Our clinic customers are short of hands for the routine part of back treatment: pressing and kneading with a warm head for half an hour at a time. They want a six-axis robot arm on a wheeled cart that does this over an ordinary couch, and that one person can roll from room to room. They run the machines themselves and pay for every repair, so their own technician has to be able to open it and change what has failed. We'd build 200 a year, and each should cost us about $15,000 to make.

It presses with up to 70 N and holds whatever touches the skin at 38 to 54 °C. The tip must reach skin 700 to 900 mm above the floor, out to 750 mm from the arm's base axis. Payload is 5 kg with the head included, joints do 180 degrees a second, and other heads must fit on an ISO 9409-1-50-4-M6 face. On the floor it may take 620 x 900 mm, and it may weigh 135 kg. With the arm stretched out in any direction, it must stand a 150 N push at the height of the shoulder joint. Supply is 230 V, 800 W, through a standard C14 inlet.

People lie under this thing. Operator and patient each get a stop, a stopped head mustn't burn, and if the arm halts on someone, one person must be able to lift it off with 150 N or less. Everything outside gets wiped with disinfectant daily. We have our own lathes, mills, grinder, welding bay and sheet metal shop. We also buy from foundries, a forge, extruders, plastics moulders and formers, a printing bureau, rubber suppliers and a board assembler.

---

**What the cart has to hold up**

Three load cases decide most of this machine: 5 kg at full stretch, 70 N on the skin, and 150 N against the shoulder.

I start with reach. The skin may lie at 900, and the tip hangs 222 below the crossing of the last two axes, so wrist 1 works at 1,122. With the shoulder axis at 947 and links of 425 and 395, the level reach to wrist 1 is √(820² − 175²) = 801. The wrist adds 102 forward. The head's barrel stands 80 beside the last axis, and I turn it back toward wrist 1. That leaves 823 forward and 102 aside, or 829 from the base axis.

I turn the barrel back because of the wrist motors. The lever of 70 N about wrist 1 is then 102 − 80 = 22 mm, or 1.5 N m. Turned outward it would be 182 mm and 12.7 N m.

At full stretch the payload asks 5 × 9.81 × 0.922 = 45 N m of the shoulder. I estimate 65 to 70 N m more for the arm itself, so about 112 N m in all. Pressing on the skin relieves the shoulder.

**Keeping it on its wheels**

The arm stands 65 off centre toward the couch, which buys reach there and costs stability. The castors stand 490 apart, which takes 614 across the floor; at 430 apart, 126 N toward the far side would tip the cart with 5 kg on the arm. If they trail inward by 18, the cart tips about a line 227 from the middle. For more I could widen the base further or add ballast. Four steel plates of 19 mm, stacked along the far side, weigh 21 kg. They resist tipping toward the couch with 21 × 9.81 × (0.227 + 0.122) = 72 N m, worth 76 N of push at the shoulder. To get that from width, the base would need about 73 mm more on each side, or 760 across, and 620 is allowed. Ballast wins.

The chassis is 12.7 mm steel plate. Four 40 mm slotted aluminium posts carry a second 12.7 mm plate for the arm. The plates are laser-cut and drilled, the posts sawn and tapped, so the frame needs no welding, and no tools but drill jigs.

**Six joints from two sizes**

A clinic that repairs its own arm wants few kinds of spare, so one joint size is tempting. But a large joint weighs about 4.2 kg and a wrist joint 1.5 kg. Three large ones in the wrist would add 8 kg at about 0.85 m, or 67 N m. The shoulder would then need about 180 N m, and its reducer peaks at 150. So I use three large and three small joints of one layout.

Planetary reducers are cheaper than strain-wave sets, but 5 arc minutes of backlash at 920 mm is 1.3 mm at the head, felt as a knock when the force reverses. I take strain-wave sets of 100 to 1, with frameless motors. At 3,000 rpm the large motor turns its joint at 180 degrees a second; the small one is wound for 5,000 rpm.

| | Large | Small |
|---|---|---|
| Joint rating, rated / peak, N m | 67 / 150 | 7.8 / 28 |
| Motor × 100 × 0.7, continuous / at drive's peak current, N m | 88 / 149 | 18 / 28 |
| Brake × 100, N m | 200 | 30 |

The motors about match the peaks, and the brakes hold above them. A crossed roller bearing carries each output. Tilted by 150 N m, the large one sees 2 × 150 / 0.0643 = 4.7 kN against a static 20.9 kN.

The flexspline is held by eight M4 screws on a 30 mm circle. At 6.5 kN each and friction of 0.15 they hold 117 N m, less than the peak. A diamond-coated shim goes between the faces to raise the friction; 150 N m needs 0.19.

Gear cases, motor cases and front flanges are turned aluminium. Hubs and shafts are turned from pre-hardened 42CrMo4, because their threads and bearing seats are small and highly loaded. The rotor shafts' journals are ground.

The tee housings and the elbow are A356, sand cast and then machined. Milling from solid would cut most of the metal away, and die-casting tools don't pay at 200 to 600 a year of each shape. The links are drawn tube. At its bored end the upper one is 82.55 over 77, a section modulus of 13,400 mm³, so 150 N m gives 11 MPa, which is low even if the screw holes treble it. The tubes are bonded to their spigots and locked by radial screws. The forearm flange bears on the mouth of the wrist's socket alone: its plug ends 0.2 short of the floor, or it could seat on two faces at once.

**A warm tip that can stop safely**

A solid aluminium tip of 74 × 25 mm would store about 260 J/K. I turn a cup with a 1.2 mm wall and a 1.5 mm floor, which stores about 60 J/K with its heater, so a stalled tip cools on the skin. Two thermistors control it. A separate comparator cuts the heater at 42 °C, or at 55 °C while the tip moves, and a 56 °C cut-out lies behind both.

Contact force could be inferred from the joints, but their friction would be in the reading. I put a six-axis sensor of 500 N and 20 N m at the tool; 70 N at 80 mm is 5.6 N m. Shell, lid and hose hang on a plate on the arm's side of it, so a tug on the hose isn't read as pressure.

**Leads, hose and stops**

The arm's power and bus run through the hollow shafts, lined with PTFE. The head's leads can't follow: the camera's plug is 12 mm wide and a wrist's bore is 6.9. They go in a 22 mm hose outside, clamped in four saddles, with slack over the elbow and round the wrist.

Mains passes fuses, a filter and a 1,000 VA isolating transformer to supplies of 48 V, 600 W and 24 V, 150 W. A battery module carries both rails through a mains failure while the head lifts. Either stop cuts the heater at once, lets the controller lift the tip, and 0.5 s later cuts the motors and closes the brakes. A sunk button in the head's lid then opens only the shoulder's brake, so that the head can be raised by hand. Its pair ends in a three-way plug, which doesn't go into the brake's two-way socket on the same board; swapped, the shoulder's brake would stay shut.

**Skins**

At 200 a year, moulds for all the big covers would cost too much. Base cover, lower front and deck are vacuum-formed ABS, which asks for draft and bonded blocks for the screws. The console's chin is undercut for forming, so it is injection moulded, with slides. The side panels are 1.2 mm steel, laser-cut and bent. Sealant closes the two seams across the deck against disinfectant.

**Building and mending it**

Each reducer is built in its gear case and enters the housing from the front; rotor, motor, brake and board follow from the rear. Chassis, posts, ballast and transformer come next, then base cover, arm plate and foot. The arm is joined from the foot outward with its leads pulled through, and the head is built on its flange. Deck, front and console follow, then two trays wired on the bench, and the panels last.

For service, six screws at the rear free the rear panel and both sides. The trays plug in, but for their earth wires. Three screws open a joint's cap over its drive board, and radial screws under an elastic band part the plug-in joints, except at the foot, whose screws lie under the sealed deck.

**Check against the brief**

The model that follows doesn't have the shoulder's spring yet, nor any ballast along the middle. Nobody may lie under the arm until the spring is in, the cart is weighed and ballasted, and force, heat, lift-off, the 150 N push and the flexspline's joint have passed their tests.

- **Reach 750:** met, 829 at the worst height.
- **Payload 5 kg:** met for short moves, within the 150 N m peak; missed for continuous holding at full stretch. The shoulder then carries about 112 N m against 67 rated, and its motor holds only 88 for long. So the shoulder needs a covered balance spring of 112 − 67 = 45 N m at full stretch, slack with the upper arm upright so that the joint can be parted. Its anchors, travel and cover have still to be worked out. It lifts a folded arm just as hard, so whether this flies up when the brake opens must be worked out before the spring is chosen, and then tried. With the load's centre 60 past the tool face, wrist 1 carries at worst 5 × 9.81 × √(0.102² + 0.16²) = 9.3 N m, and about 1 for the wrist itself. That is over its rated 7.8, but wear at 2,000 rpm sets that rating. Held still, it is within the motor's continuous 18 and the reducer's peak of 28, so this joint can stay.
- **70 N and 38 to 54 °C:** to be tested.
- **180 degrees a second:** met unloaded, at 3,000 / 100 × 6 = 180 for the large joints and 300 for the small. The large motor has no speed in hand, so its speed under load at 48 V has to be worked out from the maker's curve, and with 5 kg at full stretch it is to be tested. The shoulder's spring leaves its motor 67 N m there, within the continuous 88.
- **Tool face and C14 inlet:** met, with four M6 threads on a 50 mm circle, a 31.5 mm centring bore and a 6 mm pin hole, and an IEC 60320 C14 inlet.
- **Floor space:** met, 614 × 810 of the 620 × 900 with the castors swung out. The parked elbow overhangs the rear by about 130, 1.3 m up, and the hose by more.
- **135 kg:** to be weighed. I estimate 106 to 121.
- **150 N push:** missed if the cart comes out light, and to be tested in any case. With the castors 430 apart and a cart of 120 kg, I estimate 154 N toward the couch with 5 kg. Toward the far side it would be 150 N with this head, without margin, and only 126 N with 5 kg. At 490 apart, the 30 mm more on each side add 120 × 9.81 × 0.03 / 0.947 = 37 N, which makes 163 N at the worst. If the cart weighs 106 kg, that falls by about 14 × 9.81 × 0.227 / 0.947 = 33 N, to 130 N. So the cart, once weighed, must be ballasted along its middle to at least 120 kg; how much that takes, and where it is screwed down, has to be worked out then. Even 163 N is close to 150 for an estimate, so the ballasted cart must be pushed in every direction with 5 kg on the arm. Until then heavy tools must stay on the couch's side.
- **800 W:** to be measured at the inlet. As rated it stays within 800 W, but with both supplies at their limit it would draw 890 W. So the controller holds the arm supply's output to 600 − 90 = 510 W, which takes at least 90 W off the inlet and leaves 890 − 90 = 800 W at the most. That may slow moves of several joints at once, and leaves next to nothing in hand.
- **Lift-off:** about 120 N estimated with this 1.7 kg head, to be tested. A 5 kg head would add 32 N and miss. With the shoulder's spring it takes 120 + 32 − 45 / 0.922 = 103 N at full stretch; nearer in, that has to be worked out.
- **No burn after a stop:** I estimate under 48 °C within a minute on the skin; to be tested.
- **A stop each for operator and patient:** met, by a 40 mm button in the left panel and a hand-held one on a 3 m cord.
- **Repair, wiping and rolling by one person:** to be tested. The base joint is the hard one to change: console and deck must come off first, and both seams be sealed anew. If a clinic's technician can't manage that, the deck needs a way in to the foot's screws.
- **$15,000:** not costed; every piece has to be priced for 200 carts a year before release. Two joint sizes, sand castings, formed covers and laser-cut plates serve it.

A weak spot remains: the flexspline's friction joint needs a torque test. Chassis and panel edges come sharp from the laser, and are deburred by hand before they are painted.

design.py (build123d, millimetres) builds the pieces and their assembly, and ends with product, the parts list, where each made piece names the folder of its shop programs. Its other words: bodies: what moves as one, the first standing still; joins: how the copies of a body hold; joints: a tree, each at 0 in the pose drawn; couples: gears, screws, belts and cables; cables: drawn only; order: each copy with the way it comes from, and how far; show: about six seconds of the product at work; yearly: how many are made in a year; spec: the ratings, loads, sizes and flows of such a product; drives: what moves each axis; tools: tool points with their payload. Part 1 of 5:

FILE: design.py
"""Cart-mounted six-axis therapy robot with a heat massage head."""

import math
from bisect import bisect
from collections import defaultdict, namedtuple
from functools import cache
from itertools import accumulate, count, cycle
from types import SimpleNamespace

from build123d import *


# ---------------------------------------------------------------- arm
J1_X, J1_Y, MOUNT_Z = 65, 234, 795  # the foot's centre on the arm plate
SHOULDER_RISE, UPPER_ARM, FOREARM, TOOL_DROP = 152, 425, 395, 100
UPPER_LEAN, FOREARM_DIP = 34.5, 11
SEAM = 1  # between a housing and the link that it turns
PILOT, GEAR_PILOT, BOND = 0.04, 0.01, 0.05  # play of a spigot, of a spigot that centres a part of the reducer, and of a bonded seat
JOURNAL, NIP, SHIM = 0.008, 0.5, 0.15  # a k5 journal over its bearing's bore; the gap that stays between retainer and gear case; the friction shim under the flexspline
SLIDING, TRACK_BOND = 0.05, 0.02  # play of a shaft in its bush or sliding hub, and of a bonded encoder ring
DOWEL_SLIP = 0.03  # a dowel is pressed into one piece; its hole or slot in the other is so much wider
LEAD = 0.5  # lead-in chamfer
BEARING_PLAY, STRETCH = 0.02, 0.98  # of a ball bearing's outer ring; a silicone sleeve's bore over its seat
RATIO = 100

# A joint's axis is z, with the output toward -z and the cap toward +z; its branch lies along +x.
LARGE = SimpleNamespace(
    name="Large", d=110, wall=4, front=-67, rim=61, ring_h=4.5, top=81, cap_edge=3, branch_d=108, branch=67, blend=8,
    cap_m=3, cap_pcd=98, cap_screw=16, cap_lead=0.45, boss_d=11, rear_bore=91,
    # all that follows lies inside
    bolts=8, m=4, case_d=104, case_pcd=97, case_z=-56, case_screw=20, ledge_z=-51, ledge_t=8, ledge_d=104, body_d=89,
    rim_t=6.5, proud=2.5, retainer_d=84, seal=(60, 70, 5), roller=(50, 80, 13), roller_pitch=64.3,
    socket_d=96, socket=14, passage_d=90, band_d=104, band_w=11.5, radial_z=6, radial_screw=10, dowel=4, dowel_r=45,
    flange_rim=6, flange_web=4.5, hub_m=5, hub_pcd=40, hub_screw=25, hub_collar=(58, 3), hub_dowel=5, hub_dowel_pcd=42,
    gear_size=25, spline=(85, 10), spline_bolts=12, spline_pcd=75, spline_screw=25, pitch_d=63.5, cup=21.8, boss=(40, 5), boss_bore=20, boss_pcd=30, boss_screw=16,
    clamp_t=3, tube=(15, 12), v_ring=(23, 5.5), steady=(17, 10), shaft_bore=16, wave_bore=20, press=0.04, wave_hub=2, clear_d=67,
    bearing=(25, 37, 7), bearing_split=29, bearing_lip=33, preload=(31, 36.6, 0.6), flange_d=89,
    motor=(70, 18), end_turn=5, gap_d=51, rotor_bore=40, motor_case_d=85, tie_m=3, tie_pcd=78, tie_screw=50,
    brake=(66, 13), brake_bore=23, brake_flats=21.5, post_m=3, post_pcd=74, post_h=20,
    track_d=52, track_bore=20, out_track_d=34, out_track_bore=14, board_d=84, board_bore=20, lead_hole=7, lead_d=1.8,
    gap_r=46.5, rim_socket=35, hub_socket=17, plug=9, plug_pitch=5, phase_holes=(6, 2.15), rim_pegs=(), hub_pegs=(),
)
SMALL = SimpleNamespace(
    name="Small", d=76, wall=3.5, front=-50, rim=44, ring_h=4.5, top=62, cap_edge=2, branch_d=74, branch=51, blend=6,
    cap_m=2.5, cap_pcd=68, cap_screw=12, cap_lead=0.07, boss_d=8, rear_bore=63,
    # all that follows lies inside
    bolts=6, m=3, case_d=70.5, case_pcd=63.5, case_z=-41.5, case_screw=25, ledge_z=-31, ledge_t=8, ledge_d=77, body_d=57,
    rim_t=5, proud=2, retainer_d=57, seal=(35, 42, 4), roller=(30, 55, 10), roller_pitch=42.1,
    socket_d=64, socket=11, passage_d=59, band_d=71.5, band_w=9.5, radial_z=5.5, radial_screw=8, dowel=3, dowel_r=29,
    flange_rim=6, flange_web=3.5, hub_m=3, hub_pcd=24, hub_screw=20, hub_collar=(37, 2.5), hub_dowel=3, hub_dowel_pcd=24.5,
    gear_size=14, spline=(50, 6), spline_bolts=6, spline_pcd=44, spline_screw=16, pitch_d=35.56, cup=18.5, boss=(23, 3), boss_bore=11, boss_pcd=17, boss_screw=12,
    clamp_t=2, tube=(10, 7.5), v_ring=(16, 4.5), steady=(11, 6), shaft_bore=10.5, wave_bore=13, press=0.03, wave_hub=1.5, clear_d=38,
    bearing=(15, 24, 5), bearing_split=18.1, bearing_lip=21, preload=(19.5, 23.7, 0.3), flange_d=62,
    motor=(50, 8), end_turn=4, gap_d=35, rotor_bore=26, motor_case_d=60, tie_m=2.5, tie_pcd=55.2, tie_screw=35,
    brake=(41, 10), brake_bore=15, brake_flats=14, post_m=2.5, post_pcd=49, post_h=16,
    track_d=34, track_bore=12.7, out_track_d=21, out_track_bore=9, board_d=57, board_bore=12, lead_hole=6, lead_d=1.4,
    gap_r=32.3, rim_socket=23, hub_socket=11, plug=6, plug_pitch=2.5, phase_holes=(4.8, 1.6), rim_pegs=(-1.25, 3.75), hub_pegs=(-1.25, 1.25),
)
BOARD_T, BRAKE_FLANGE, READER_H, AIR_GAP = 1.6, 2, 2, 0.6
PRELOAD_H, PRELOAD_FREE, REAR_LIP = 1.5, 2.5, 2  # the wave washer behind the rear bearing, fitted and free, and the lip that backs it
V_STRETCH, V_LIP = 0.95, 0.2  # a V-ring's bore over its shaft, and how far its lip is drawn into the face that it runs on
THICK_CORD, GLAND_H, GLAND_W = 1.5, 1.2, 2  # the O-rings round output bearing and circular spline, and their room
THIN_CORD, HUB_GLAND, CRUSH = 1, (0.78, 1.35), 0.7  # those at the hub: the gland in its bore, wide and deep, and the chamfers that form a triangular groove
FOUR_LEADS, THREE_LEADS, GROMMET_GRIP = 4.6, 3.9, 1  # the bundles in base and shoulder, and from the elbow on; a grommet's free bore is so much smaller
GROMMET_NECK = (-9, -3)  # where it grips, under the drive board
DISC_LOW, DISC_TOP = 3.05, 1.45  # a brake's disc, under its end plate's top
CAP_WALL, CAP_PILOT, RING_T, STOCK = 2.5, 1.5, 1.5, 2  # STOCK: cast on where a face is machined
PEG_D, PEG_BACK = 1.7, 3.25  # the power sockets' pegs, and how far they lie behind the mouth; rim_pegs and hub_pegs count sideways from between the two leads
CASE_BOLTS, SPLINE_START, TIE_START, POST_START, LEAD_ANGLE = 8, 30, 45, 60, 95
RING_SQUEEZE = 0.8  # of the seal under a cap
# The drive board's sockets by their angle: those at the rim look outward, those at the hub toward the hollow shaft.
RIM_SOCKETS, HUB_SOCKETS, SOCKET_RISE = {"power": -22, "bus": 22, "motor": 92, "Hall": 138, "brake": 222}, {"power": 268, "bus": 178, "release": 8}, 3
for j in (LARGE, SMALL):  # the stack, from the output to the cap
    j.roller_z, j.retainer_z = j.case_z - j.proud, j.case_z - NIP - j.rim_t
    j.seal_z = j.roller_z - 1 - j.seal[2]
    j.hub_z = j.roller_z + j.roller[2]
    j.boss_z = j.hub_z + j.hub_collar[1]
    j.spline_z = j.boss_z + j.cup
    j.spline_top = j.spline_z + j.spline[1]
    j.lip = (j.spline[1] - GLAND_H) / 2
    j.wave_top = j.spline_top + j.wave_hub
    j.bearing_z = j.wave_top + 2
    j.motor_z = j.bearing_z + j.bearing[2]
    j.stack_z = j.motor_z + j.end_turn + 1
    j.stack_top = j.stack_z + j.motor[1]
    j.rear_bearing_z = j.stack_top + j.end_turn + 3
    j.preload_z = j.rear_bearing_z + j.bearing[2]
    j.brake_z = j.preload_z + PRELOAD_H + REAR_LIP
    j.track_seat, j.track_z = j.brake_z + j.brake[1] - 1, j.brake_z + j.brake[1] + 1
    j.board_z = j.brake_z + BRAKE_FLANGE + j.post_h
    j.track_top = j.board_z - READER_H - 0.5
    j.out_z = j.front - SEAM
    j.offset = j.branch - j.out_z  # from this joint's branch axis to the next link's
    j.shaft_top = (j.track_z + j.track_top - 0.5) / 2
    j.out_track_z = j.shaft_top + 0.5
    j.cap_z = j.rim + j.ring_h

UPPER_TUBE, FOREARM_TUBE, TUBE_WALL = 82.55, 76.2, 3.175
FLANGE_PILOT, FLANGE_D, FLANGE_PCD, FLANGE_T, FLANGE_NECK = (88, 4), 104, 96, 5, (87, 36)  # the upper arm's bolted flanges
TUBE_SPIGOT, TUBE_SCREWS, TUBE_SCREW_AT = 26, 4, 9
UPPER_SEAT, FOREARM_SEAT, EPOXY = 77, 70.6, 0.15  # the tubes' ends are bored to these sizes, and the spigots leave room for the epoxy
COLLAR_H, COLLAR_END_D = 19, 91
FOREARM_COLLAR = 14
ELBOW_BEND, ELBOW_END, ELBOW_SCREW_AT = 85, 100, 15
HOSE_D, STRAP_W, STRAP_T, UPPER_HOSE, FOREARM_HOSE = 22, 16, 1.6, 59, 52
EYE_W, EYE_CORNER, EYE_EARS = 26, 6, (13, 6.5)  # the block round the hose, and the width and height of its pair of ears
EYE_BORE, EYE_SLIT = 22.4, 3  # drawn shut, the eye squeezes the hose by 0.5
FOOT_D, FOOT_T, FOOT_PCD, FOOT_BORE = 149, 12, 132, 84
FOOT_SLOT, FOOT_SLOT_AT = (8, 6 + DOWEL_SLIP), (0, -FOOT_PCD / 2, 0)  # the second dowel only clocks the foot, in a slot that points at the first

# ---------------------------------------------------------------- head, from the crossing of J5 and J6
TOOL_RING_H, TOOL_D, TOOL_PCD, TOOL_RECESS = 9, 63, 50, 31.5  # ISO 9409-1-50-4-M6
HEAD_TOP, LID_H, BOX_LOW, BARREL_LOW, HEAD_WALL, HEAD_EDGE = -61.5, 7, -156, -185, 2.5, 5
BARREL_X, BARREL_D, BOX_END, BOX_HALF, BOX_CREASE, BOX_END_HALF = 80, 110, -41, 44, 12, 37
TIP_RING_D, TIP_D, TIP_STEP, TIP_LOW, TIP_EDGE = 80, 74, -197, -222, 3
TIP_TOP, TIP_WALL, TIP_FLOOR, TIP_SCREW_Z, INSULATOR_LOW = -173, 1.2, 1.5, -178, -183
FRAME_T = 3.04
LIFT_BUTTON, LIFT_D, LIFT_DEEP, LIFT_WELL = (BARREL_X + 20, -30), 16, 26, (21, 4)  # the brake release lies sunk in the lid, where the thumb of a lifting hand falls
TIP_GAP = 1  # all round between the shell and what hangs on the force sensor
ADAPTER_D, ADAPTER_T, SENSOR_H, SENSOR_PCD, SENSOR_TOOL_PCD = 66, 6, 20, 54, 30
CARRIER_T, CORE_D, CORE_BORE, CORE_PCD, CORE_LOW = 6.35, 62, 40, 51, -170
CAMERA, CAMERA_EARS, CAMERA_PLUG = (40, 40, 20), 50, (15, 12, 6.5)
HEAD_BOARD, HEAD_BOARD_HOLES, HEAD_POST_H = (56, 66), (46, 56), 12
HEAD_SOCKETS = {"feed": (-18, 8), "sensor": (-18, -4), "heater": (12, 17.5), "thermistor 1": (12, -4), "thermistor 2": (12, -12), "thermistor 3": (12, -20)}  # their mouths
SHELL_POSTS = {(BARREL_X, -46): -90, (BARREL_X, 46): 90, (-31, -24): 180}  # lid above and shell below stand on posts here; the way to the shell's wall
FRAME_HALF = [(-36, -34, 10), (12, -40, 30), (55, -40, 10), (72, -50.5, 5), (86, -50.5, 5), (86, -38, 5), (45, -16, 10)]  # corners of the forked plate between those posts
LID_POST_H, SHELL_POST_H, LID_BOSS_H = 25, 35, 12
HOSE_PORT_Y, HOSE_PORT_Z, HOSE_PORT_M, HOSE_PORT_BORE = 8, -137, 20, 16  # the leads' plugs pass through this bore
FRAME_Z = -TOOL_DROP - FRAME_T
SENSOR_Z, SHELL_Z = FRAME_Z - ADAPTER_T, FRAME_Z - SHELL_POST_H
CARRIER_Z = SENSOR_Z - SENSOR_H - CARRIER_T

# ---------------------------------------------------------------- cart
TRACK, WHEELBASE, BASE_LOW = 490, 686, 87
WHEEL_D, CASTOR_W, WHEEL_W, TRAIL = 75, 48, 15, 18
LEG_W, LEG_TIP, BASE_HALF, BASE_FRONT, BASE_REAR, BASE_DRAFT, BASE_EDGE, BASE_WALL = 86, 52, 180, -321, 342, 3, 7, 2.5
PLINTH_OUT, BASE_OPENING = 5, (124, -235, 319.5)  # the opening: half width, front, rear
PLINTH_CORNER = 15  # sharper than the cabinet's front corners: a ridge runs from each down into its leg
FLARE = [(0, 0), (1.5, 12), (5, 23), (14, 35), (30, 45), (55, 53), (95, 59), (140, 63), (190, 66)]  # out from the plinth, down from its top
CHASSIS_T, STANDOFF_H = 12.7, 80
BALLAST_T, BALLAST_COUNT, BALLAST_X, BALLAST_Y, BALLAST_SCREWS = 19.05, 4, (-158, -86), (-240, 276), [(-104, -190), (-104, 180)]  # a stack along the side away from the couch
FLOOR_Z = BASE_LOW + CHASSIS_T
PLINTH_Z = FLOOR_Z + STANDOFF_H + BASE_WALL
HALF_W, PANEL_FRONT, REAR_Y, REAR_R, FRONT_CORNER, FRONT_BOW = 158, -242, 320, 20, 45, 600
FRONT_SEAM, PANEL_TOP, PANEL_KNEE, PANEL_SLOPE, CONSOLE_SEAM = 618, 821, -112, 20, -104
SHOULDER_W, SHOULDER_H, SEAT_D, SEAT_TOP = 62, 47, 120, 878
SEAT_FLANK = [(-2, 0, 10), (11, 11, 55), (20, 32, 76), (23.5, 54, 85)]  # out from the seat's rim, down from its top, slope
COVER_WALL, PANEL_T, TRAY_T, GAP = 3, 1.21, 1.52, 0.5
POD_Y, POD_Z, POD_RIM, POD_WAIST, POD_BLEND = -218, 842, (146, 107), (153, 103, 111), 12  # half sizes: across, to the front, to the rear
CHIN_LOW, CHIN_H = 646, 129
GLASS, GLASS_T, DISPLAY = (121, 92), 2, (165, 100, 6)
TAPE_W, TAPE_T = 10, 0.5  # the elastic tape under the glass's rim
BUTTONS, LAND_SLOPE = [(-218, 809, 0.6), (-171, 831, 1.6)], 17  # y and z on the right shoulder, and the rise of each flat land
GRIP_Y, GRIP_Z, GRIP, GRIP_SLOPE, GRIP_DEPTH = -149, 720, (114, 46), 28, 28
POCKET_Y, POCKET_LOW, POCKET, POCKET_BOX = 188, 639, (48, 123), (58, 18)
HANDSET, POCKET_FLOOR = (38, 106, 11), 8
VENT_Y, VENT_Z = 185, 255
VENT_RINGS = [(12, 6, 7.5), (24, 12, 6.5), (35, 20, 5.5), (44, 24, 4), (54, 28, 3)]  # radius, holes, their size
INLET_X, INLET_Y, INLET_Z, BEZEL = 203, -134, 137, (56, 66)
INLET_HOLE, BEZEL_LEGS, BEZEL_LEG_D = 48, (32, 54), 8  # the bezel's four legs reach through the base cover to a steel bracket
BRACKET_X, BRACKET_T, BRACKET_BEND, BRACKET_LOW, BRACKET_SCREW_Z = 160, 3.04, 3, 120, (130, 160)  # its arm is screwed to the nearest post
POST, POST_X, POST_FRONT, PLATE_T = 40, 100, -110, 12.7
POST_REAR = REAR_Y - PANEL_T - POST / 2
POSTS = [(x, y) for x in (-POST_X, POST_X) for y in (POST_FRONT, POST_REAR)]
STANDOFFS = [(-70, -266), (70, -266), (-140, -20), (140, -20), (-140, 250), (140, 250)]
CONSOLE_POSTS = [(-132, -120), (132, -120)]
DECK_POSTS = [(-132, -70), (132, -70), (-132, 140), (132, 140)]
DECK_END_POSTS, CORNER_POSTS = [(-132, 254)], [(132, 294), (-132, 294)]
BLOCK_W, BLOCK_TOE = 18, 6  # the blocks that are bonded into the formed covers; a toe backs the side panel's top edge
COVER_POST_H, DRAFT = 35, 0.6  # the covers stand on hexagon posts
PANEL_SCREW_X, PANEL_SCREW_Z, REAR_SCREW_Z = 143, (240, 410, 585, 650, 715), (230, 490, 750)
HOSE_DECK, HOSE_SLOPE = (-72, 274), 11  # where the hose leaves the deck, and the deck's slope there
FOOT_HOLE, HOSE_HOLE, WIPER_D, WIPER_LIP, WIPER_Z = 113, 32, 39, 21.6, 864  # the deck's openings, and the grommet whose lip wipes the hose
BEAD_W, BEAD_H = 8, 2  # the sealant's bead under the deck's seams
HOSE_PLATE, HOSE_SAG, HOSE_CLIP = (-60, 256), 330, (185, 660)  # it slides through deck and arm plate, and hangs in a loop down to this height
P_CLIPS = {22: (12, 1.4, 5.3, 19, 25), 4: (10, 1.2, 4.4, 10, 15)}  # by bore: width, thickness, hole, out to the screw, out to the end
FEED_CLIP, FEED_CLIP_D = (J1_X - 55, J1_Y), 4  # under the arm plate; its screw draws it shut on the arm's four leads
CHASSIS_EARTH, PLATE_EARTH, PANEL_EARTH_Z, REAR_EARTH = (60, -190), (-80, 170), 500, (-60, 400)  # earth points
PEG, PEG_HOLE = (8, 5), 9  # the side panels' front lips hang on these sleeves
HOSE_LOOP, HOSE_WRIST = [(-108, 575, 1240), (-122, 545, 1355), (9, 431, 1418)], [(0, 41, 1291), (-253, 50, 1297), (-111, -1, 1154)]  # its corners over the elbow and round the wrist
SLEEVE_D = 9  # steel sleeves carry the screws through the base cover
STOP_Y, STOP_Z = 20, 735  # the operator's emergency stop in the left panel
PENDANT_X, PENDANT_Z, CORD_D, CORD_LOW = 40, 765, 12, 420  # the patient's stop hangs on the rear panel beside its socket, on a coiled cord that reaches 3 m
MAGNET = (32, 6, 4, 6)  # the pot magnet in its back: diameter, height, and thread and length of its stud
PENDANT, PENDANT_HEAD, PENDANT_SOCKET, CORD_OUT = (48, 34), (32, 12), (16, 18), (20, 32)  # diameters and lengths; where the cord leaves, out from the panel and down
TRAY_LOW, TRAY_TOP, TRAY_SCREW_Z = 188, 690, (330, 650)
TRAY_FLOOR_X, ROOF_X = 75, 138  # a tray's floor is sunk between the posts, so that its units face the side panel, under a drip roof
LOOM_PORT, MAINS_PORT, PORT_D = (142, 520), (0, 235), 38  # the wires' ways through the trays, as (y, z)
TRANSFORMER_AT, TRANSFORMER = (0, 60), (165, 80)
FAN, FAN_T, FAN_HOLES, FAN_BORE, FAN_POST_H = 120, 25, 105, 115, 50
SPEAKER_Y, SPEAKER_Z, SPEAKER, SPEAKER_HOLES = 75, 255, 66, 53
# Cased units on the trays: side of the cart, places (y, z), length, width, height, pitch of the threads in the base, terminals,
# the threads' size, and how deep a screw may go in
Unit = namedtuple("Unit", "side places size holes terminals m depth", defaults=(4, 6))
UNITS = {
    "Mains connector": Unit(1, [(-60, 245)], (36, 70, 25), (0, 50), "L N primary primary' secondary secondary'"),
    "Mains filter": Unit(1, [(-35, 325)], (75, 50, 30), (40, 0), "L N PE L' N'"),
    "Inrush limiter": Unit(1, [(55, 325)], (70, 40, 30), (40, 0), "L N L' N'"),
    "Secondary fuse": Unit(1, [(230, 400)], (36, 50, 40), (0, 30), "L L'"),
    "Arm supply": Unit(1, [(70, 425)], (225, 124, 41), (150, 50), "L N PE out+ out- second+ second-", 4, 4),
    "Control supply": Unit(1, [(30, 600)], (159, 97, 30), (117, 77), "L N PE out+ out- second+ second-", 3, 2),
    "Earth bar": Unit(1, [(-65, 425)], (16, 120, 20), (0, 96), "1 2 3 4 5 6 7 8 9 10 11 12"),
    "Amplifier": Unit(1, [(210, 595)], (80, 55, 22), (50, 0), "in+ in- sound out+ out-"),
    "Tray connector": Unit(-1, [(97, 535)], (36, 50, 25), (0, 30), "48+ 48- 24+ 24-"),
    "Release battery": Unit(-1, [(5, 435)], (160, 90, 60), (120, 60), "48+ 48- motors+ motors- 24+ 24- controls+ controls- standby+ standby- fail"),
    "Control fuse": Unit(-1, [(135, 595)], (50, 30, 30), (30, 0), "in out"),
    "Arm controller": Unit(-1, [(70, 290)], (245, 180, 45), (200, 140), "in+ in- start start' trip1 trip2 stopping fail lifting moving serial network bus"),
    "Computer": Unit(-1, [(0, 554)], (150, 130, 45), (100, 100), "in+ in- network sound camera display"),
    "Safety relay": Unit(-1, [(150, 440)], (100, 100, 60), (60, 0),
                         "in+ in- stop1 stop2 stop3 stop4 trip1 trip2 stopping reset reset' control control' K1+ K1- K2+ K2- heater dropped dropped'"),
    "Release relay": Unit(-1, [(238, 440)], (50, 90, 60), (0, 60), "in+ in- button dropped dropped' lifting out"),
    "Stop connector": Unit(-1, [(235, 300)], (36, 100, 25), (0, 70), "stop1 link1 stop2 stop3 link2 stop4 reset reset' start start'"),
    "Contactor": Unit(-1, [(215, 527), (215, 591)], (70, 60, 55), (40, 0), "in out coil+ coil- mirror mirror'"),
    "Shunt regulator": Unit(-1, [(10, 654)], (120, 60, 30), (80, 0), "in+ in-"),
    "Head driver": Unit(-1, [(140, 654)], (110, 60, 30), (70, 0), "in+ in- heater serial serial' out+ out- heater'"),
    "Arm connector": Unit(-1, [(240, 654)], (36, 50, 25), (0, 30), "power+ power- control bus release"),
}

CLEARANCE = {2.5: 2.9, 3: 3.4, 4: 4.5, 5: 5.5, 6: 6.6, 8: 9, 12: 13}
PITCH = {2.5: 0.45, 3: 0.5, 4: 0.7, 5: 0.8, 6: 1, 8: 1.25, 12: 1.75}
TAP_DRILL = {2.5: 2.05, 3: 2.5, 4: 3.3, 5: 4.2, 6: 5, 8: 6.75, 12: 10.2}
HEAD_D = {2.5: 4.5, 3: 5.5, 4: 7, 5: 8.5, 6: 10, 8: 13}
BUTTON_D = {3: 5.7, 4: 7.6, 5: 9.5, 6: 10.5}
LOCK_NUTS = {3: (5.5, 2.4, 4), 4: (7, 3.2, 5), 5: (8, 4.7, 6.2)}  # across flats, height of the thread and in all
WASHERS = {3: (3.2, 7, 0.5), 4: (4.3, 9, 0.8), 6: (6.4, 18, 1.6)}
SINK = 2.24  # ISO 10642: head over thread
UP, DOWN = (Align.CENTER, Align.CENTER, Align.MIN), (Align.CENTER, Align.CENTER, Align.MAX)


def sin(degrees):
    return math.sin(math.radians(degrees))


def cos(degrees):
    return math.cos(math.radians(degrees))


def tan(degrees):
    return math.tan(math.radians(degrees))


# ================================================================ features
# mouths: planes that look out of the piece. kind: plain, tapped or reamed. blind: the drill ends inside. bore: counterbore (d, depth). sink: countersink diameter.
Holes = namedtuple("Holes", "mouths d depth kind blind bore sink", defaults=("plain", False, None, None))


def bolt_circle(pcd, count, z, way, start=0):
    return [Plane((pcd / 2 * cos(a), pcd / 2 * sin(a), z), z_dir=(0, 0, way)) for a in (start + 360 * k / count for k in range(count))]


def spokes(d, count, z, start=0):
    return [Plane((d / 2 * cos(a), d / 2 * sin(a), z), z_dir=(cos(a), sin(a), 0)) for a in (start + 360 * k / count for k in range(count))]


def spots(points, z, way=1):
    return [Plane((x, y, z), z_dir=(0, 0, way)) for x, y in points]


def pattern(pitch):
    return sorted({(x * pitch[0] / 2, y * pitch[1] / 2) for x in (-1, 1) for y in (-1, 1)})


def moved(planes, place):
    return [Plane(place * p.location) for p in planes]


def drill_size(holes):
    return {"tapped": TAP_DRILL.get(holes.d), "reamed": round(holes.d - 0.2, 1)}.get(holes.kind, holes.d)


def drill_depth(holes):
    """How far the drill's full diameter goes."""
    return holes.depth + holes.blind * {"tapped": 3 * PITCH.get(holes.d, 0), "reamed": 1}.get(holes.kind, 0)


def drill(*patterns):
    """Cuts hole patterns from the part that is being built."""
    for holes in patterns:
        r, pilot, deep = holes.d / 2, drill_size(holes) / 2, drill_depth(holes)
        mouth = [(holes.sink / 2 + 1, 1), (r, r - holes.sink / 2)] if holes.sink else [(r, 0)]
        if holes.bore:
            mouth = [(holes.bore[0] / 2, 0), (holes.bore[0] / 2, -holes.bore[1]), (r, -holes.bore[1])]
        end = [(pilot, -holes.depth), (pilot, -deep)] * (deep > holes.depth) + [(0, -deep - pilot * tan(20))] if holes.blind else [(0, -holes.depth)]
        tool = turned([(0, mouth[0][1]), *mouth, (r, -holes.depth), *end])
        with Locations(*holes.mouths):
            add(tool, mode=Mode.SUBTRACT)


def chamfered(section):
    """The corners (r, z) of a half section; a third number is the corner's chamfer."""
    corners = []
    for before, (r, z, *chamfer_size), after in zip(section[-1:] + section[:-1], section, section[1:] + section[:1]):
        for other in (before, after) if chamfer_size else ():
            share = chamfer_size[0] / math.dist((r, z), other[:2])
            corners.append((r + (other[0] - r) * share, z + (other[1] - z) * share))
        corners += [] if chamfer_size else [(r, z)]
    return corners


def turned(section, *patterns):
    """A half section revolved about z, with its holes."""
    with BuildPart() as part:
        with BuildSketch(Plane.XZ):
            with BuildLine():
                Polyline(chamfered(section), close=True)
            make_face()
        revolve(axis=Axis.Z)
        drill(*patterns)
    return part.part


def ring(bore, d, low, high):
    return turned([(bore / 2, low), (d / 2, low), (d / 2, high), (bore / 2, high)])


def slab(x=(-500, 500), y=(-500, 500), z=(-500, 1500)):
    return Solid.make_box(x[1] - x[0], y[1] - y[0], z[1] - z[0], Plane((x[0], y[0], z[0])))


def rounded_outline(corners):
    """A face through corners (x, y) or (x, y, radius)."""
    with BuildSketch() as outline:
        with BuildLine():
            Polyline([c[:2] for c in corners], close=True)
        make_face()
        for x, y, radius in (c for c in corners if len(c) > 2):
            fillet(outline.vertices().sort_by_distance((x, y, 0))[0], radius)
    return outline.sketch if outline.face().normal_at().Z > 0 else Sketch([-outline.face()])


# ================================================================ standard parts
def screw(m, length, head):
    """A shank under the given half section of a head, with its hexagon socket."""
    top = max(z for _, z in head)
    with BuildPart() as part:
        add(turned([(0, -length), (0.38 * m, -length), (m / 2, 0.12 * m - length), *head, (0, top)]))
        with BuildSketch(Plane.XY.offset(top)):
            RegularPolygon((0.4 if top > 0.6 * m else 0.31) * m, 6, major_radius=False)
        extrude(amount=-0.4 * m, mode=Mode.SUBTRACT)
    return part.part


@cache
def make_screw(name):
    """A screw by its standard's name, such as ISO4762 M4x16."""
    standard, size = name.split()
    m, length = (float(n) for n in size.lstrip("M").split("x"))
    if standard == "ISO4762":
        return screw(m, length, [(m / 2, 0), (HEAD_D[m] / 2, 0), (HEAD_D[m] / 2, 0.9 * m), (0.45 * HEAD_D[m], m)])
    if standard == "ISO10642":
        return screw(m, length, [(m / 2, (1 - SINK) * m / 2), (SINK * m / 2, 0)])
    if standard == "ISO7380":
        return screw(m, length, [(m / 2, 0), (BUTTON_D[m] / 2, 0), (BUTTON_D[m] / 2, 0.08 * m), (0.4 * BUTTON_D[m], 0.33 * m), (0.38 * m, 0.55 * m)])
    with BuildPart() as tapping:
        add(turned([(0, -length), (0.1 * m, -length), (m / 2, 0.8 * m - length), (m / 2, 0), (0.95 * m, 0), (0.95 * m, 0.48 * m), (0.63 * m, 0.83 * m), (0, 0.83 * m)]))
        with Locations((0, 0, 0.83 * m)):
            for turn in (0, 90):
                Box(m, 0.2 * m, 0.8 * m, rotation=(0, 0, turn), mode=Mode.SUBTRACT)
    return tapping.part


def make_nut(m, flats, height):
    with BuildPart() as nut:
        with BuildSketch():
            RegularPolygon(flats / 2, 6, major_radius=False)
            Circle(m / 2, mode=Mode.SUBTRACT)
        extrude(amount=height)
    return nut.part


def make_lock_nut(m):
    flats, thread, height = LOCK_NUTS[m]
    with BuildPart() as nut:
        add(make_nut(m, flats, thread))
        add(turned([(m / 2, thread), (0.47 * flats, thread), (0.47 * flats, height, 0.4), (m / 2, height)]))
    return nut.part


def make_washer(m):
    bore, d, thickness = WASHERS[m]
    return ring(bore, d, 0, thickness)


def make_p_clip(d):
    """The cable runs along y; the screw stands at +x."""
    width, t, hole, screw_x, end = P_CLIPS[d]
    with BuildPart() as clip:
        with BuildSketch(Plane.XZ):
            with Locations((0, d / 2 + t)):
                Circle(d / 2 + t)
            Rectangle(end, 2 * t, align=Align.MIN)
            with Locations((0, d / 2 + t)):
                Circle(d / 2, mode=Mode.SUBTRACT)
        extrude(amount=width / 2, both=True)
        drill(Holes(spots([(screw_x, 0)], 2 * t), hole, 2 * t))
    return clip.part


def make_dowel(d, length):
    return turned([(0, 0), (d / 2, 0, 0.1 * d), (d / 2, length, 0.1 * d), (0, length)])


STANDOFF = {2.5: (5, 6), 3: (5.5, 6), 4: (7, 8), 6: (10, 10)}  # across flats, length of stud; the tapped hole is 2 deeper


def make_standoff(m, height):
    flats, stud = STANDOFF[m]
    with BuildPart() as standoff:
        with BuildSketch():
            RegularPolygon(flats / 2, 6, major_radius=False)
        extrude(amount=height)
        Cylinder(m / 2, stud, align=DOWN)
        with Locations((0, 0, height)):
            Hole(m / 2, stud + 2)
    return standoff.part


def make_insert(m, length):
    return ring(m, m + 1, -length, 0)


def insert_bosses(seats, m, length):
    """Hollow bosses for heat-set inserts, which run from their seats on into the wall."""
    r, hole, draft = m + 0.7, (m + 1) / 2, length * tan(DRAFT)
    with BuildPart() as bosses:
        with Locations(*seats):
            add(turned([(hole, 0), (r, 0), (r + draft, -length), (hole - draft, -length)]))
    return bosses.part


# ================================================================ bought parts of a joint, most in their place in the joint's frame; ball bearings, wave washer and grommet start from their own z = 0
def make_roller_outer(j):
    r, low, high = j.roller_pitch / 2 + 1.2, j.roller_z, j.hub_z
    mid = (low + high) / 2
    return turned([(r, low), (j.roller[1] / 2, low, 0.4), (j.roller[1] / 2, high, 0.4), (r, high), (r, mid + 2), (r + 2, mid), (r, mid - 2)])


def make_roller_inner(j):
    """The inner ring with its row of crossed rollers."""
    r, low, high = j.roller_pitch / 2 - 1.2, j.roller_z, j.hub_z
    mid = (low + high) / 2
    return turned([(j.roller[0] / 2, low, 0.4), (r, low), (r, mid - 2), (r + 1.2, mid - 3.1), (r + 4.3, mid), (r + 1.2, mid + 3.1), (r, mid + 2), (r, high), (j.roller[0] / 2, high, 0.4)])


def make_ball_outer(j):
    r, width, groove = j.bearing_split / 2 + 0.15, j.bearing[2], j.bearing[2] / 5
    return turned([(r, 0), (j.bearing[1] / 2, 0, 0.3), (j.bearing[1] / 2, width, 0.3), (r, width), (r, width / 2 + groove), (r + groove, width / 2), (r, width / 2 - groove)])


def make_ball_inner(j):
    """The inner ring with its row of balls."""
    bore, r, width, balls = j.bearing[0] / 2, j.bearing_split / 2 - 0.1, j.bearing[2], j.bearing[2] / 5 + 0.2
    return turned([(bore, 0, 0.3), (r, 0), (r, width / 2 - balls), (r + balls, width / 2), (r, width / 2 + balls), (r, width), (bore, width, 0.3)])


def make_seal(j):
    lip, r, low, top = j.seal[0] / 2, j.seal[1] / 2, j.seal_z, j.seal_z + j.seal[2]
    return turned([(lip + 0.6, low), (r, low, 0.4), (r, top), (r - 1, top), (r - 1, low + 1.2), (lip + 1.5, low + 1.2), (lip + 1.2, top - 0.5), (lip, top - 1.2)])


def make_v_ring(j):
    """Stretched on the output shaft; its lip runs on the wave generator's face and keeps the grease out of the hollow rotor shaft."""
    bore, r, top, height = V_STRETCH * j.tube[0] / 2, j.v_ring[0] / 2, j.spline_z + V_LIP, j.v_ring[1]
    low, hinge = j.spline_z - height, j.spline_z - 0.4 * height
    return turned([(bore, low), (r - 1, low, 0.4), (r - 1, hinge - 0.3), (bore + 1.3, hinge - 0.3), (r, top - 0.5), (r, top), (r - 0.6, top), (bore, hinge)])


def o_rings(j):
    """The static seals of the reducer's grease room: bore as fitted, cord and height."""
    return {"bearing O-ring": (j.roller[1], THICK_CORD, j.case_z - NIP + GLAND_H / 2), "spline O-ring": (j.spline[0], THICK_CORD, j.spline_z + j.spline[1] / 2),
            "shaft O-ring": (j.boss_bore + HUB_GLAND[0] - THIN_CORD, THIN_CORD, j.boss_z - SHIM - HUB_GLAND[1] / 2), "hub O-ring": (j.roller[0] - 1.8 * THIN_CORD, THIN_CORD, j.roller_z + 2.25)}


def make_o_ring(j, name):
    bore, cord, z = o_rings(j)[name]
    with BuildPart() as seal:
        with Locations((0, 0, z)):
            Torus((bore + cord) / 2, cord / 2)
    return seal.part


def make_steady_bush(j):
    """In the rotor shaft's rear end; it steadies the output shaft under its encoder ring."""
    bore, r, low = j.tube[0] / 2, j.steady[0] / 2, j.shaft_top - j.steady[1]
    return turned([(bore, low), (r, low, 0.2), (r, j.shaft_top), (bore, j.shaft_top)])


def make_wave_washer(j):
    """As fitted: three waves, pressed down from their free height."""
    bore, d, t = j.preload
    wave = (PRELOAD_H - t) / 2
    rims = [Edge.make_spline([(r * cos(a), r * sin(a), wave * (1 + cos(3 * a))) for a in range(0, 360, 10)], periodic=True) for r in (bore / 2, d / 2)]
    with BuildPart() as washer:
        extrude(Face.make_surface_from_curves(*rims), amount=t, dir=(0, 0, 1))
    return washer.part


def spline_circle(j, z, way):
    return bolt_circle(j.spline_pcd, j.spline_bolts, z, way, SPLINE_START)


def boss_circle(j, z, way):
    return bolt_circle(j.boss_pcd, j.bolts, z, way)


def make_circular_spline(j):
    r = 0.501 * j.pitch_d
    return turned([(r, j.spline_z), (j.spline[0] / 2, j.spline_z, LEAD), (j.spline[0] / 2, j.spline_top, LEAD), (r, j.spline_top)],
                  Holes(spline_circle(j, j.spline_top, 1), CLEARANCE[j.m], j.spline[1]))


def make_flexspline(j):
    r, t, boss, low = 0.4975 * j.pitch_d, 0.6, j.boss[0] / 2, j.boss_z
    return turned([(j.boss_bore / 2, low), (boss, low), (boss, low + 1), (r - 0.3, low + 1, 1.5), (r - 0.3, j.spline_z - 1), (r, j.spline_z), (r, j.spline_top), (r - 0.3 - t, j.spline_top),
                   (r - 0.3 - t, low + 1 + t, 1.2), (boss, low + 1 + t), (boss, low + j.boss[1]), (j.boss_bore / 2, low + j.boss[1])],
                  Holes(boss_circle(j, low + j.boss[1], 1), CLEARANCE[j.m], j.boss[1]))


def make_friction_shim(j):
    """Diamond coated."""
    return turned([(j.boss_bore / 2, j.boss_z - SHIM), (j.boss[0] / 2, j.boss_z - SHIM), (j.boss[0] / 2, j.boss_z), (j.boss_bore / 2, j.boss_z)], Holes(boss_circle(j, j.boss_z, 1), CLEARANCE[j.m], SHIM))


def make_wave_generator(j):
    r, race, hub = 0.4975 * j.pitch_d - 1, 0.41 * j.pitch_d, j.wave_bore / 2 + 3.5
    with BuildPart() as plug:
        add(turned([(j.wave_bore / 2, j.spline_z), (r, j.spline_z, LEAD), (r, j.spline_top), (race + 1, j.spline_top), (race + 1, j.spline_top - 3), (race - 1, j.spline_top - 3),
                    (race - 1, j.spline_top), (hub, j.spline_top), (hub, j.wave_top), (j.wave_bore / 2, j.wave_top, 0.3)]))
        with Locations((0, 0, j.spline_top - 3)):
            with PolarLocations(race, 23):  # balls of its thin bearing
                Cylinder(0.03 * j.pitch_d + 0.2, 2.5, align=UP)
    return plug.part


def make_stator(j):
    with BuildPart() as stack:
        add(turned([(j.gap_d / 2, j.stack_z), (j.motor[0] / 2, j.stack_z, 0.4), (j.motor[0] / 2, j.stack_top, 0.4), (j.gap_d / 2, j.stack_top)]))
        with Locations((0, 0, j.stack_z)):
            with PolarLocations(j.gap_d / 2, 18):  # slot mouths
                Box(2.4, 1.2, j.motor[1], align=UP, mode=Mode.SUBTRACT)
    return stack.part


def make_windings(j):
    """Both end windings; the rear one carries the board of the Hall sensors."""
    inner, outer = j.gap_d / 2 + 1.3, j.motor[0] / 2 - 2
    with BuildPart() as coils:
        add(turned([(inner, j.stack_z), (inner, j.stack_z - j.end_turn, 1), (outer, j.stack_z - j.end_turn, 1), (outer, j.stack_z)]))
        add(turned([(inner, j.stack_top), (outer, j.stack_top), (outer, j.stack_top + j.end_turn, 1), (inner, j.stack_top + j.end_turn)]))
        with Locations((0, 0, j.stack_z - j.end_turn), (0, 0, j.stack_top + j.end_turn)):
            with PolarLocations((inner + outer) / 2, 18):
                Box(outer - inner + 2, 0.9, 1.5 * j.end_turn, mode=Mode.SUBTRACT)
        add(ring(2 * inner, 2 * outer - 3, j.stack_top + j.end_turn, j.stack_top + j.end_turn + 1.2))
    return coils.part


def make_rotor(j):
    r = j.gap_d / 2 - AIR_GAP
    with BuildPart() as rotor:
        add(turned([(j.rotor_bore / 2, j.stack_z - 2, 0.4), (r, j.stack_z - 2), (r, j.stack_top + 2), (j.rotor_bore / 2, j.stack_top + 2, 0.4)]))
        with Locations((0, 0, j.stack_z - 2)):
            with PolarLocations(r, 20):  # between the magnets
                Box(4, 0.5, j.motor[1] + 4, align=UP, mode=Mode.SUBTRACT)
    return rotor.part


def post_circle(j, z):
    return bolt_circle(j.post_pcd, 3, z, 1, POST_START)


def make_brake(j):
    """Magnet body with coil and springs, armature and end plate."""
    bore, r, top = j.brake_bore / 2 + 2.5, j.brake[0] / 2, j.brake_z + j.brake[1]
    with BuildPart() as brake:
        add(turned([(bore, j.brake_z), (r, j.brake_z), (r, top, LEAD), (bore, top), (bore, top - 1.3), (r - 3, top - 1.3), (r - 3, top - 3.2), (bore, top - 3.2)]))
        with BuildSketch(Plane.XY.offset(j.brake_z)):
            with PolarLocations(j.post_pcd / 2 - 2, 3, POST_START):
                SlotOverall(11, 7)
        extrude(amount=BRAKE_FLANGE)
        drill(Holes(post_circle(j, j.brake_z + BRAKE_FLANGE), CLEARANCE[j.post_m], BRAKE_FLANGE))
    return brake.part


def make_brake_disc(j):
    """Its hub slides by hand onto the rotor shaft's two flats, and floats between the brake's plates."""
    hub, r, top = j.brake_bore / 2 + 2, j.brake[0] / 2 - 4, j.brake_z + j.brake[1]
    with BuildPart() as disc:
        add(turned([(0, j.brake_z + 0.5), (hub, j.brake_z + 0.5), (hub, top - DISC_LOW), (r, top - DISC_LOW), (r, top - DISC_TOP), (0, top - DISC_TOP)]))
        with BuildSketch(Plane.XY.offset(j.brake_z)):
            Circle(j.brake_bore / 2)
            Rectangle(j.brake_flats, 2 * hub, mode=Mode.INTERSECT)
        extrude(amount=j.brake[1], mode=Mode.SUBTRACT)
    return disc.part


def make_motor_track(j):
    """Its hub reaches into the brake's bore, and stands square on the rotor shaft's shoulder."""
    bore, hub, inner = j.track_bore / 2, j.brake_bore / 2 + 1, j.out_track_d / 2 + 1
    return turned([(bore, j.track_seat, 0.25), (hub, j.track_seat), (hub, j.track_z), (j.track_d / 2, j.track_z), (j.track_d / 2, j.track_top), (inner, j.track_top), (inner, j.shaft_top),
                   (bore, j.shaft_top)])


def make_output_track(j):
    return ring(j.out_track_bore, j.out_track_d, j.out_track_z, j.track_top)


def make_grommet(j, bundle):
    """Buttoned tight into the drive board's bore. Its neck is stretched over the leads and grips them, so that their twist and pull don't reach the plugs."""
    bore, seat, rim, (low, high) = (bundle - GROMMET_GRIP) / 2, j.board_bore / 2 + 0.2, j.board_bore / 2 + 0.7, GROMMET_NECK
    neck, top = bore + 1.2, BOARD_T + 0.5
    return turned([(bore, low, 0.3), (neck, low), (neck, -1, 0.8), (rim, -1), (rim, 0), (seat, 0), (seat, BOARD_T), (rim, BOARD_T), (rim, top), (bore + 3, top), (bore + 1, -0.5), (bore, high)])


def reader_span(j):
    return -j.track_d / 2, -j.board_bore / 2 - 1.5


def make_reader(j):
    far, near = reader_span(j)
    with BuildPart() as reader:
        with Locations(((far + near) / 2, 0, j.board_z)):
            Box(near - far, 9, READER_H, align=DOWN)
    return reader.part


def case_circle(j, z, way=-1):
    return bolt_circle(j.case_pcd, CASE_BOLTS, z, way, 180 / CASE_BOLTS)


def hub_circle(j, z, way=-1):
    return bolt_circle(j.hub_pcd, j.bolts, z, way, 180 / j.bolts)


def hub_dowel_circle(j, z, way=1):
    return bolt_circle(j.hub_dowel_pcd, j.bolts // 2, z, way)


def tie_circle(j, z):
    return bolt_circle(j.tie_pcd, 4, z, 1, TIE_START)


def radial_circle(j, d, z):
    """The radial screws of a plug-in joint; the dowel stands on +y, between two of them."""
    return spokes(d, j.bolts, z, 90 + 180 / j.bolts)


def socket_holes(j, place, d):
    """The holes of a socket whose mouth lies at place and looks along its z; d is the wall's outside."""
    return (Holes(moved(radial_circle(j, d - 0.6, -j.radial_z), place), CLEARANCE[j.m], (d - j.socket_d) / 2 + 0.5, sink=SINK * j.m),
            Holes(moved(spots([(0, j.dowel_r)], -j.socket), place), j.dowel + 0.1, j.dowel + 2, blind=True))


def plug_holes(j, mouth_z):
    """The holes of the spigot that goes into such a socket, toward -z."""
    return (Holes(radial_circle(j, j.socket_d, mouth_z - j.radial_z), j.m, j.flange_rim + 0.5, "tapped"),
            Holes(spots([(0, j.dowel_r)], mouth_z - j.socket, -1), j.dowel, j.dowel + 1, "reamed", True))

def retainer_drawing(j):
    """Centred on the output bearing's split outer ring, which it clamps without meeting the gear case."""
    low, top, recess = j.front + 0.5, j.case_z - NIP, (j.roller[1] + PILOT) / 2
    return ([(j.seal[0] / 2 + 1, low), (j.retainer_d / 2, low, LEAD), (j.retainer_d / 2, j.retainer_z), (j.case_d / 2, j.retainer_z, 0.3), (j.case_d / 2, top, 0.3), (recess, top, 0.3),
             (recess, j.roller_z), (j.seal[1] / 2, j.roller_z, LEAD), (j.seal[1] / 2, j.seal_z), (j.seal[0] / 2 + 1, j.seal_z)],
            Holes(case_circle(j, j.retainer_z), CLEARANCE[j.m], j.rim_t))


def make_retainer(j):
    return turned(*retainer_drawing(j))


def gear_case_drawing(j):
    body, top, relief = (j.body_d - PILOT) / 2, j.spline_z + j.lip, round(j.roller_pitch + 5) / 2
    gland, gland_z = j.roller[1] / 2 + GLAND_W, j.case_z - NIP + GLAND_H
    return ([(j.roller[1] / 2, gland_z, 0.3), (gland, gland_z), (gland, j.case_z), (j.case_d / 2, j.case_z, 0.3),
             (j.case_d / 2, j.ledge_z, 0.3), (body, j.ledge_z), (body, top, LEAD), ((j.spline[0] + GEAR_PILOT) / 2, top, 0.3),
             ((j.spline[0] + GEAR_PILOT) / 2, j.spline_z), (j.clear_d / 2, j.spline_z), (j.clear_d / 2, j.hub_z + 1), (relief, j.hub_z + 1), (relief, j.hub_z), (j.roller[1] / 2, j.hub_z)],
            Holes(case_circle(j, j.case_z), CLEARANCE[j.m], j.ledge_z - j.case_z),
            Holes(spline_circle(j, j.spline_z, 1), j.m, 2.5 * j.m, "tapped", True))


def make_gear_case(j):
    return turned(*gear_case_drawing(j))


def hub_drawing(j):
    low, top, seat, collar = j.roller_z + 2.5, j.boss_z - SHIM, (j.roller[0] - GEAR_PILOT) / 2, j.hub_collar[0] / 2
    gland, gland_z = j.boss_bore / 2 + HUB_GLAND[0], top - HUB_GLAND[1]
    return ([(j.boss_bore / 2, low, 0.3), (seat, low, CRUSH), (seat, j.hub_z), (collar, j.hub_z), (collar, top, 0.3), (gland, top, 0.2), (gland, gland_z), (j.boss_bore / 2, gland_z, 0.2)],
            Holes(boss_circle(j, top, 1), j.m, top - low, "tapped"),
            Holes(hub_circle(j, top, 1), j.hub_m, top - low, "tapped"),
            Holes(hub_dowel_circle(j, low, -1), j.hub_dowel + DOWEL_SLIP, j.hub_dowel + 1, "reamed", True))


def make_hub(j):
    return turned(*hub_drawing(j))


def output_shaft_drawing(j):
    """Clamps the flexspline, shields the cables from the rotor shaft and carries the output encoder's track."""
    low, seat, pilot, bore = j.boss_z - 4, j.boss_z + j.boss[1], (j.boss_bore - GEAR_PILOT) / 2, j.tube[1] / 2
    tube, shoulder, seal_z, track = (j.tube[0] - SLIDING) / 2, j.steady[0] / 2, j.spline_z - j.v_ring[1], (j.out_track_bore - TRACK_BOND) / 2
    return ([(bore, low, 0.3), (pilot, low, LEAD), (pilot, seat), (j.boss[0] / 2, seat), (j.boss[0] / 2, seat + j.clamp_t, 0.3), (shoulder, seat + j.clamp_t), (shoulder, seal_z), (tube, seal_z),
             (tube, j.out_track_z), (track, j.out_track_z), (track, j.track_top, 0.2), (bore, j.track_top, 0.3)],
            Holes(boss_circle(j, seat + j.clamp_t, 1), CLEARANCE[j.m], j.clamp_t))


def make_output_shaft(j):
    return turned(*output_shaft_drawing(j))


def make_liner(j):
    """Lines the cable bore, and stands out past the metal's edge at both ends."""
    return ring(j.tube[1] - 0.6, j.tube[1] + 0.2, j.out_z - j.flange_web - 1, j.track_top + 0.5)


def output_neck(j):
    """From the cable bore over the pilot in the output bearing to the seal's running face."""
    pilot = (j.roller[0] - PILOT) / 2
    return [(j.boss_bore / 2, j.roller_z + 2, 0.3), (pilot, j.roller_z + 2, CRUSH), (pilot, j.roller_z), (j.seal[0] / 2, j.roller_z, 0.8), (j.seal[0] / 2, j.out_z)]


def neck_holes(j):
    """The screws to the hub clamp the output bearing; the dowels between them carry what torque that clamp doesn't."""
    top = j.roller_z + 2
    return Holes(hub_circle(j, top, 1), CLEARANCE[j.hub_m], top - j.out_z + j.flange_web), Holes(hub_dowel_circle(j, top), j.hub_dowel, j.hub_dowel + 1, "reamed", True)


def output_flange_drawing(j):
    r, end, floor = (j.socket_d - PILOT) / 2, j.out_z - j.socket, j.out_z - j.flange_web
    recess = j.socket_d / 2 - j.flange_rim
    return ([*output_neck(j), (r, j.out_z, 0.3), (r, end, LEAD), (recess, end), (recess, floor), (j.boss_bore / 2, floor, 1)],
            *neck_holes(j), *plug_holes(j, j.out_z))


def make_output_flange(j):
    return turned(*output_flange_drawing(j))


def tool_flange_drawing():
    j, floor = SMALL, SMALL.out_z - SMALL.flange_web
    low = j.out_z - TOOL_RING_H
    return ([*output_neck(j), (j.d / 2, j.out_z, LEAD), (j.d / 2, low, LEAD), (TOOL_D / 2, low), (TOOL_D / 2, -TOOL_DROP, LEAD), (TOOL_RECESS / 2, -TOOL_DROP, LEAD),
             (TOOL_RECESS / 2, floor), (j.boss_bore / 2, floor, LEAD)],
            *neck_holes(j),
            Holes(bolt_circle(TOOL_PCD, 4, -TOOL_DROP, -1, 45), 6, 13, "tapped", True),
            Holes(bolt_circle(TOOL_PCD, 1, -TOOL_DROP, -1), 6, 6, "reamed", True))


def make_tool_flange():
    return turned(*tool_flange_drawing())


def front_flange_drawing(j):
    r, low, top, spline, case = j.flange_d / 2, j.spline_top - j.lip, j.motor_z + 2, (j.spline[0] + GEAR_PILOT) / 2, j.motor_case_d / 2
    bearing = (j.bearing[1] + BEARING_PLAY) / 2
    return ([(spline, low, 0.3), (r, low, 0.3), (r, top, 0.3), (case, top, 0.3), (case, j.motor_z), (bearing, j.motor_z, LEAD), (bearing, j.bearing_z),
             (j.bearing_lip / 2, j.bearing_z), (j.bearing_lip / 2, j.wave_top + 0.5), (j.clear_d / 2, j.wave_top + 0.5), (j.clear_d / 2, j.spline_top), (spline, j.spline_top)],
            Holes(spline_circle(j, j.motor_z, 1), CLEARANCE[j.m], j.motor_z - j.spline_top, bore=(HEAD_D[j.m] + 0.5, j.m + 0.5)),
            Holes(tie_circle(j, j.motor_z), j.tie_m, j.tie_screw + 0.8 - j.brake_z + j.motor_z, "tapped", True))


def make_front_flange(j):
    return turned(*front_flange_drawing(j))


def lead_hole(j):
    return spokes(j.motor_case_d, 1, j.stack_top + j.end_turn - 0.5, LEAD_ANGLE)[0]


def make_lead_sleeve(j):
    return ring(j.lead_hole - 1.4, j.lead_hole + 0.2, (j.motor[0] - j.motor_case_d) / 2 - 0.5, -0.3)


def motor_case_drawing(j):
    """Holds the stator; its closed end is the rear flange, with the brake and the second bearing, which slides against its wave washer."""
    r, seat, room, lip_z = (j.motor_case_d - PILOT) / 2, (j.motor[0] + BOND) / 2, j.motor[0] / 2 - 1, j.preload_z + PRELOAD_H
    bearing = (j.bearing[1] + BEARING_PLAY) / 2
    return ([(seat, j.motor_z, LEAD), (r, j.motor_z, 0.3), (r, j.brake_z, 0.3), (j.preload[0] / 2, j.brake_z), (j.preload[0] / 2, lip_z), (bearing, lip_z),
             (bearing, j.rear_bearing_z, LEAD), (room, j.rear_bearing_z), (room, j.stack_top), (seat, j.stack_top)],
            Holes(tie_circle(j, j.brake_z), CLEARANCE[j.tie_m], j.brake_z - j.motor_z),
            Holes(post_circle(j, j.brake_z), j.post_m, 4.8, "tapped", True),
            Holes([lead_hole(j)], j.lead_hole, r - room + 1))


def make_motor_case(j):
    return turned(*motor_case_drawing(j))


def rotor_shaft_drawing(j):
    wave, journal, shoulder, seat = (j.wave_bore + j.press) / 2, (j.bearing[0] + JOURNAL) / 2, j.bearing_split / 2 - 0.25, (j.rotor_bore - BOND) / 2
    collar, brake, track, bore = j.rotor_bore / 2 + 1.5, (j.brake_bore - SLIDING) / 2, (j.track_bore - TRACK_BOND) / 2, j.shaft_bore / 2
    bush, bush_z = j.steady[0] / 2, j.shaft_top - j.steady[1]
    return ([(bore, j.spline_z, 0.3), (wave, j.spline_z, 0.3), (wave, j.wave_top), (journal, j.wave_top, 0.3), (journal, j.motor_z), (shoulder, j.motor_z), (shoulder, j.stack_z - 3.5),
             (collar, j.stack_z - 3.5), (collar, j.stack_z - 2), (seat, j.stack_z - 2), (seat, j.stack_top + 2, LEAD), (shoulder, j.stack_top + 2), (shoulder, j.rear_bearing_z),
             (journal, j.rear_bearing_z), (journal, j.brake_z, *[LEAD] * (journal - brake > LEAD)), (brake, j.brake_z), (brake, j.track_seat), (track, j.track_seat), (track, j.shaft_top, 0.3),
             (bush, j.shaft_top, 0.3), (bush, bush_z), (bore, bush_z)],)


def make_rotor_shaft(j):
    with BuildPart() as shaft:
        add(turned(*rotor_shaft_drawing(j)))
        with BuildSketch(Plane.XY.offset(j.brake_z)):  # the brake's two flats
            with PolarLocations((j.brake_flats - SLIDING) / 2, 2):
                Rectangle(j.brake_bore, j.brake_bore, align=(Align.MIN, Align.CENTER))
        extrude(amount=j.track_seat - j.brake_z, mode=Mode.SUBTRACT)
    return shaft.part


def board_blank(j):
    return turned([(j.board_bore / 2, 0), (j.board_d / 2, 0), (j.board_d / 2, BOARD_T), (j.board_bore / 2, BOARD_T)], Holes(post_circle(j, BOARD_T), j.post_m + 0.2, BOARD_T))


def make_drive_board(j):
    """With the holes of the motor's three leads and of the sockets' pegs."""
    pitch, d = j.phase_holes
    sockets = (j.rim_socket - PEG_BACK, RIM_SOCKETS["power"], j.rim_pegs), (j.hub_socket + PEG_BACK, HUB_SOCKETS["power"], j.hub_pegs)
    pegs = [(r * cos(a) - y * sin(a), r * sin(a) + y * cos(a)) for r, a, across in sockets for y in across]
    with BuildPart() as board:
        add(board_blank(j))
        drill(Holes(spots([(k * pitch, j.rim_socket) for k in (-1, 0, 1)], BOARD_T), d, BOARD_T), *[Holes(spots([at], BOARD_T), PEG_D, BOARD_T) for at in pegs])
    return board.part


# ================================================================ housings, caps and bands
def branch_mouth(j):
    return Plane((j.branch, 0, 0), x_dir=(0, 0, -1), z_dir=(1, 0, 0))


def cap_circle(j, z):
    return bolt_circle(j.cap_pcd, 3, z, 1)


def housing_outside(j, stock=0):
    """The tee: a barrel and a branch with a blend between them."""
    with BuildPart() as tee:
        with Locations((0, 0, j.front - stock)):
            Cylinder(j.d / 2, j.rim - j.front + 2 * stock, rotation=(0, 0, 180), align=UP)
        with BuildSketch(branch_mouth(j).offset(stock)):
            Circle(j.branch_d / 2)
        extrude(amount=-j.branch - stock)
        fillet([e for e in tee.edges() if e.geom_type not in (GeomType.LINE, GeomType.CIRCLE)], j.blend)
    return tee.part


def housing_core(j, bolted, past=1):
    """The room inside as cast; it runs out through the three ends by past."""
    room, branch_room, ledge_top, step_x = j.d / 2 - j.wall, j.branch_d / 2 - j.wall, j.ledge_z + j.ledge_t, j.branch - j.socket - 4
    passage = FLANGE_PILOT[0] - 2 * STOCK if bolted else j.passage_d
    with BuildPart() as branch:
        with BuildSketch(Plane.XZ):
            add(rounded_outline([(0, 0), (j.branch + past, 0), (j.branch + past, -passage / 2), (step_x, -passage / 2), (step_x, -branch_room, 3), (0, -branch_room)]))
        revolve(axis=Axis.X)
        with BuildSketch(Plane.XY.offset(ledge_top)):  # the ledge runs on across the branch
            Circle(j.ledge_d / 2)
        extrude(amount=-22, mode=Mode.SUBTRACT)
        if not bolted:
            with BuildSketch(branch_mouth(j).offset(past)):  # boss of the dowel
                with Locations((0, j.dowel_r + 2)):
                    Circle(j.dowel + 3)
            extrude(amount=-j.branch - past, mode=Mode.SUBTRACT)
    with BuildPart() as core:
        with BuildSketch(Plane.XZ):
            add(rounded_outline([(0, j.front - past), (j.case_d / 2 - STOCK, j.front - past), (j.case_d / 2 - STOCK, j.ledge_z - STOCK, 3), (j.body_d / 2 - STOCK, j.ledge_z - STOCK),
                                 (j.body_d / 2 - STOCK, ledge_top), (room, ledge_top, 2.5), (room, j.rim + past), (0, j.rim + past)]))
        revolve(axis=Axis.Z)
        add(branch.part)
        with BuildSketch(Plane.XY.offset(j.rim + past)):  # bosses of the cap's screws
            with PolarLocations(j.cap_pcd / 2 + 3, 3):
                SlotOverall(j.boss_d + 6, j.boss_d)
        extrude(amount=-j.cap_screw - 1 - past, mode=Mode.SUBTRACT)
    return core.part


def housing_holes(j, bolted):
    front = Holes(case_circle(j, j.ledge_z), j.m, j.ledge_t + 2.5, "tapped")
    rear = Holes(cap_circle(j, j.rim - CAP_PILOT), j.cap_m, j.cap_screw - j.ring_h - 1, "tapped", True)
    if bolted:
        return front, rear, Holes(moved(bolt_circle(FLANGE_PCD, j.bolts, 0, 1, 180 / j.bolts), branch_mouth(j).location), j.m, 9, "tapped", True)
    return front, rear, *socket_holes(j, branch_mouth(j).location, j.band_d)


def socket_cut(j):
    """What is machined away at a socket whose mouth is z = 0: its bore, and the step for the band."""
    with BuildPart() as cut:
        add(turned([(0, 0), (j.socket_d / 2 + LEAD, 0), (j.socket_d / 2, -LEAD), (j.socket_d / 2, -j.socket), (0, -j.socket)]))
        add(ring(j.band_d, j.d + 20, -j.band_w, 0))
    return cut.part
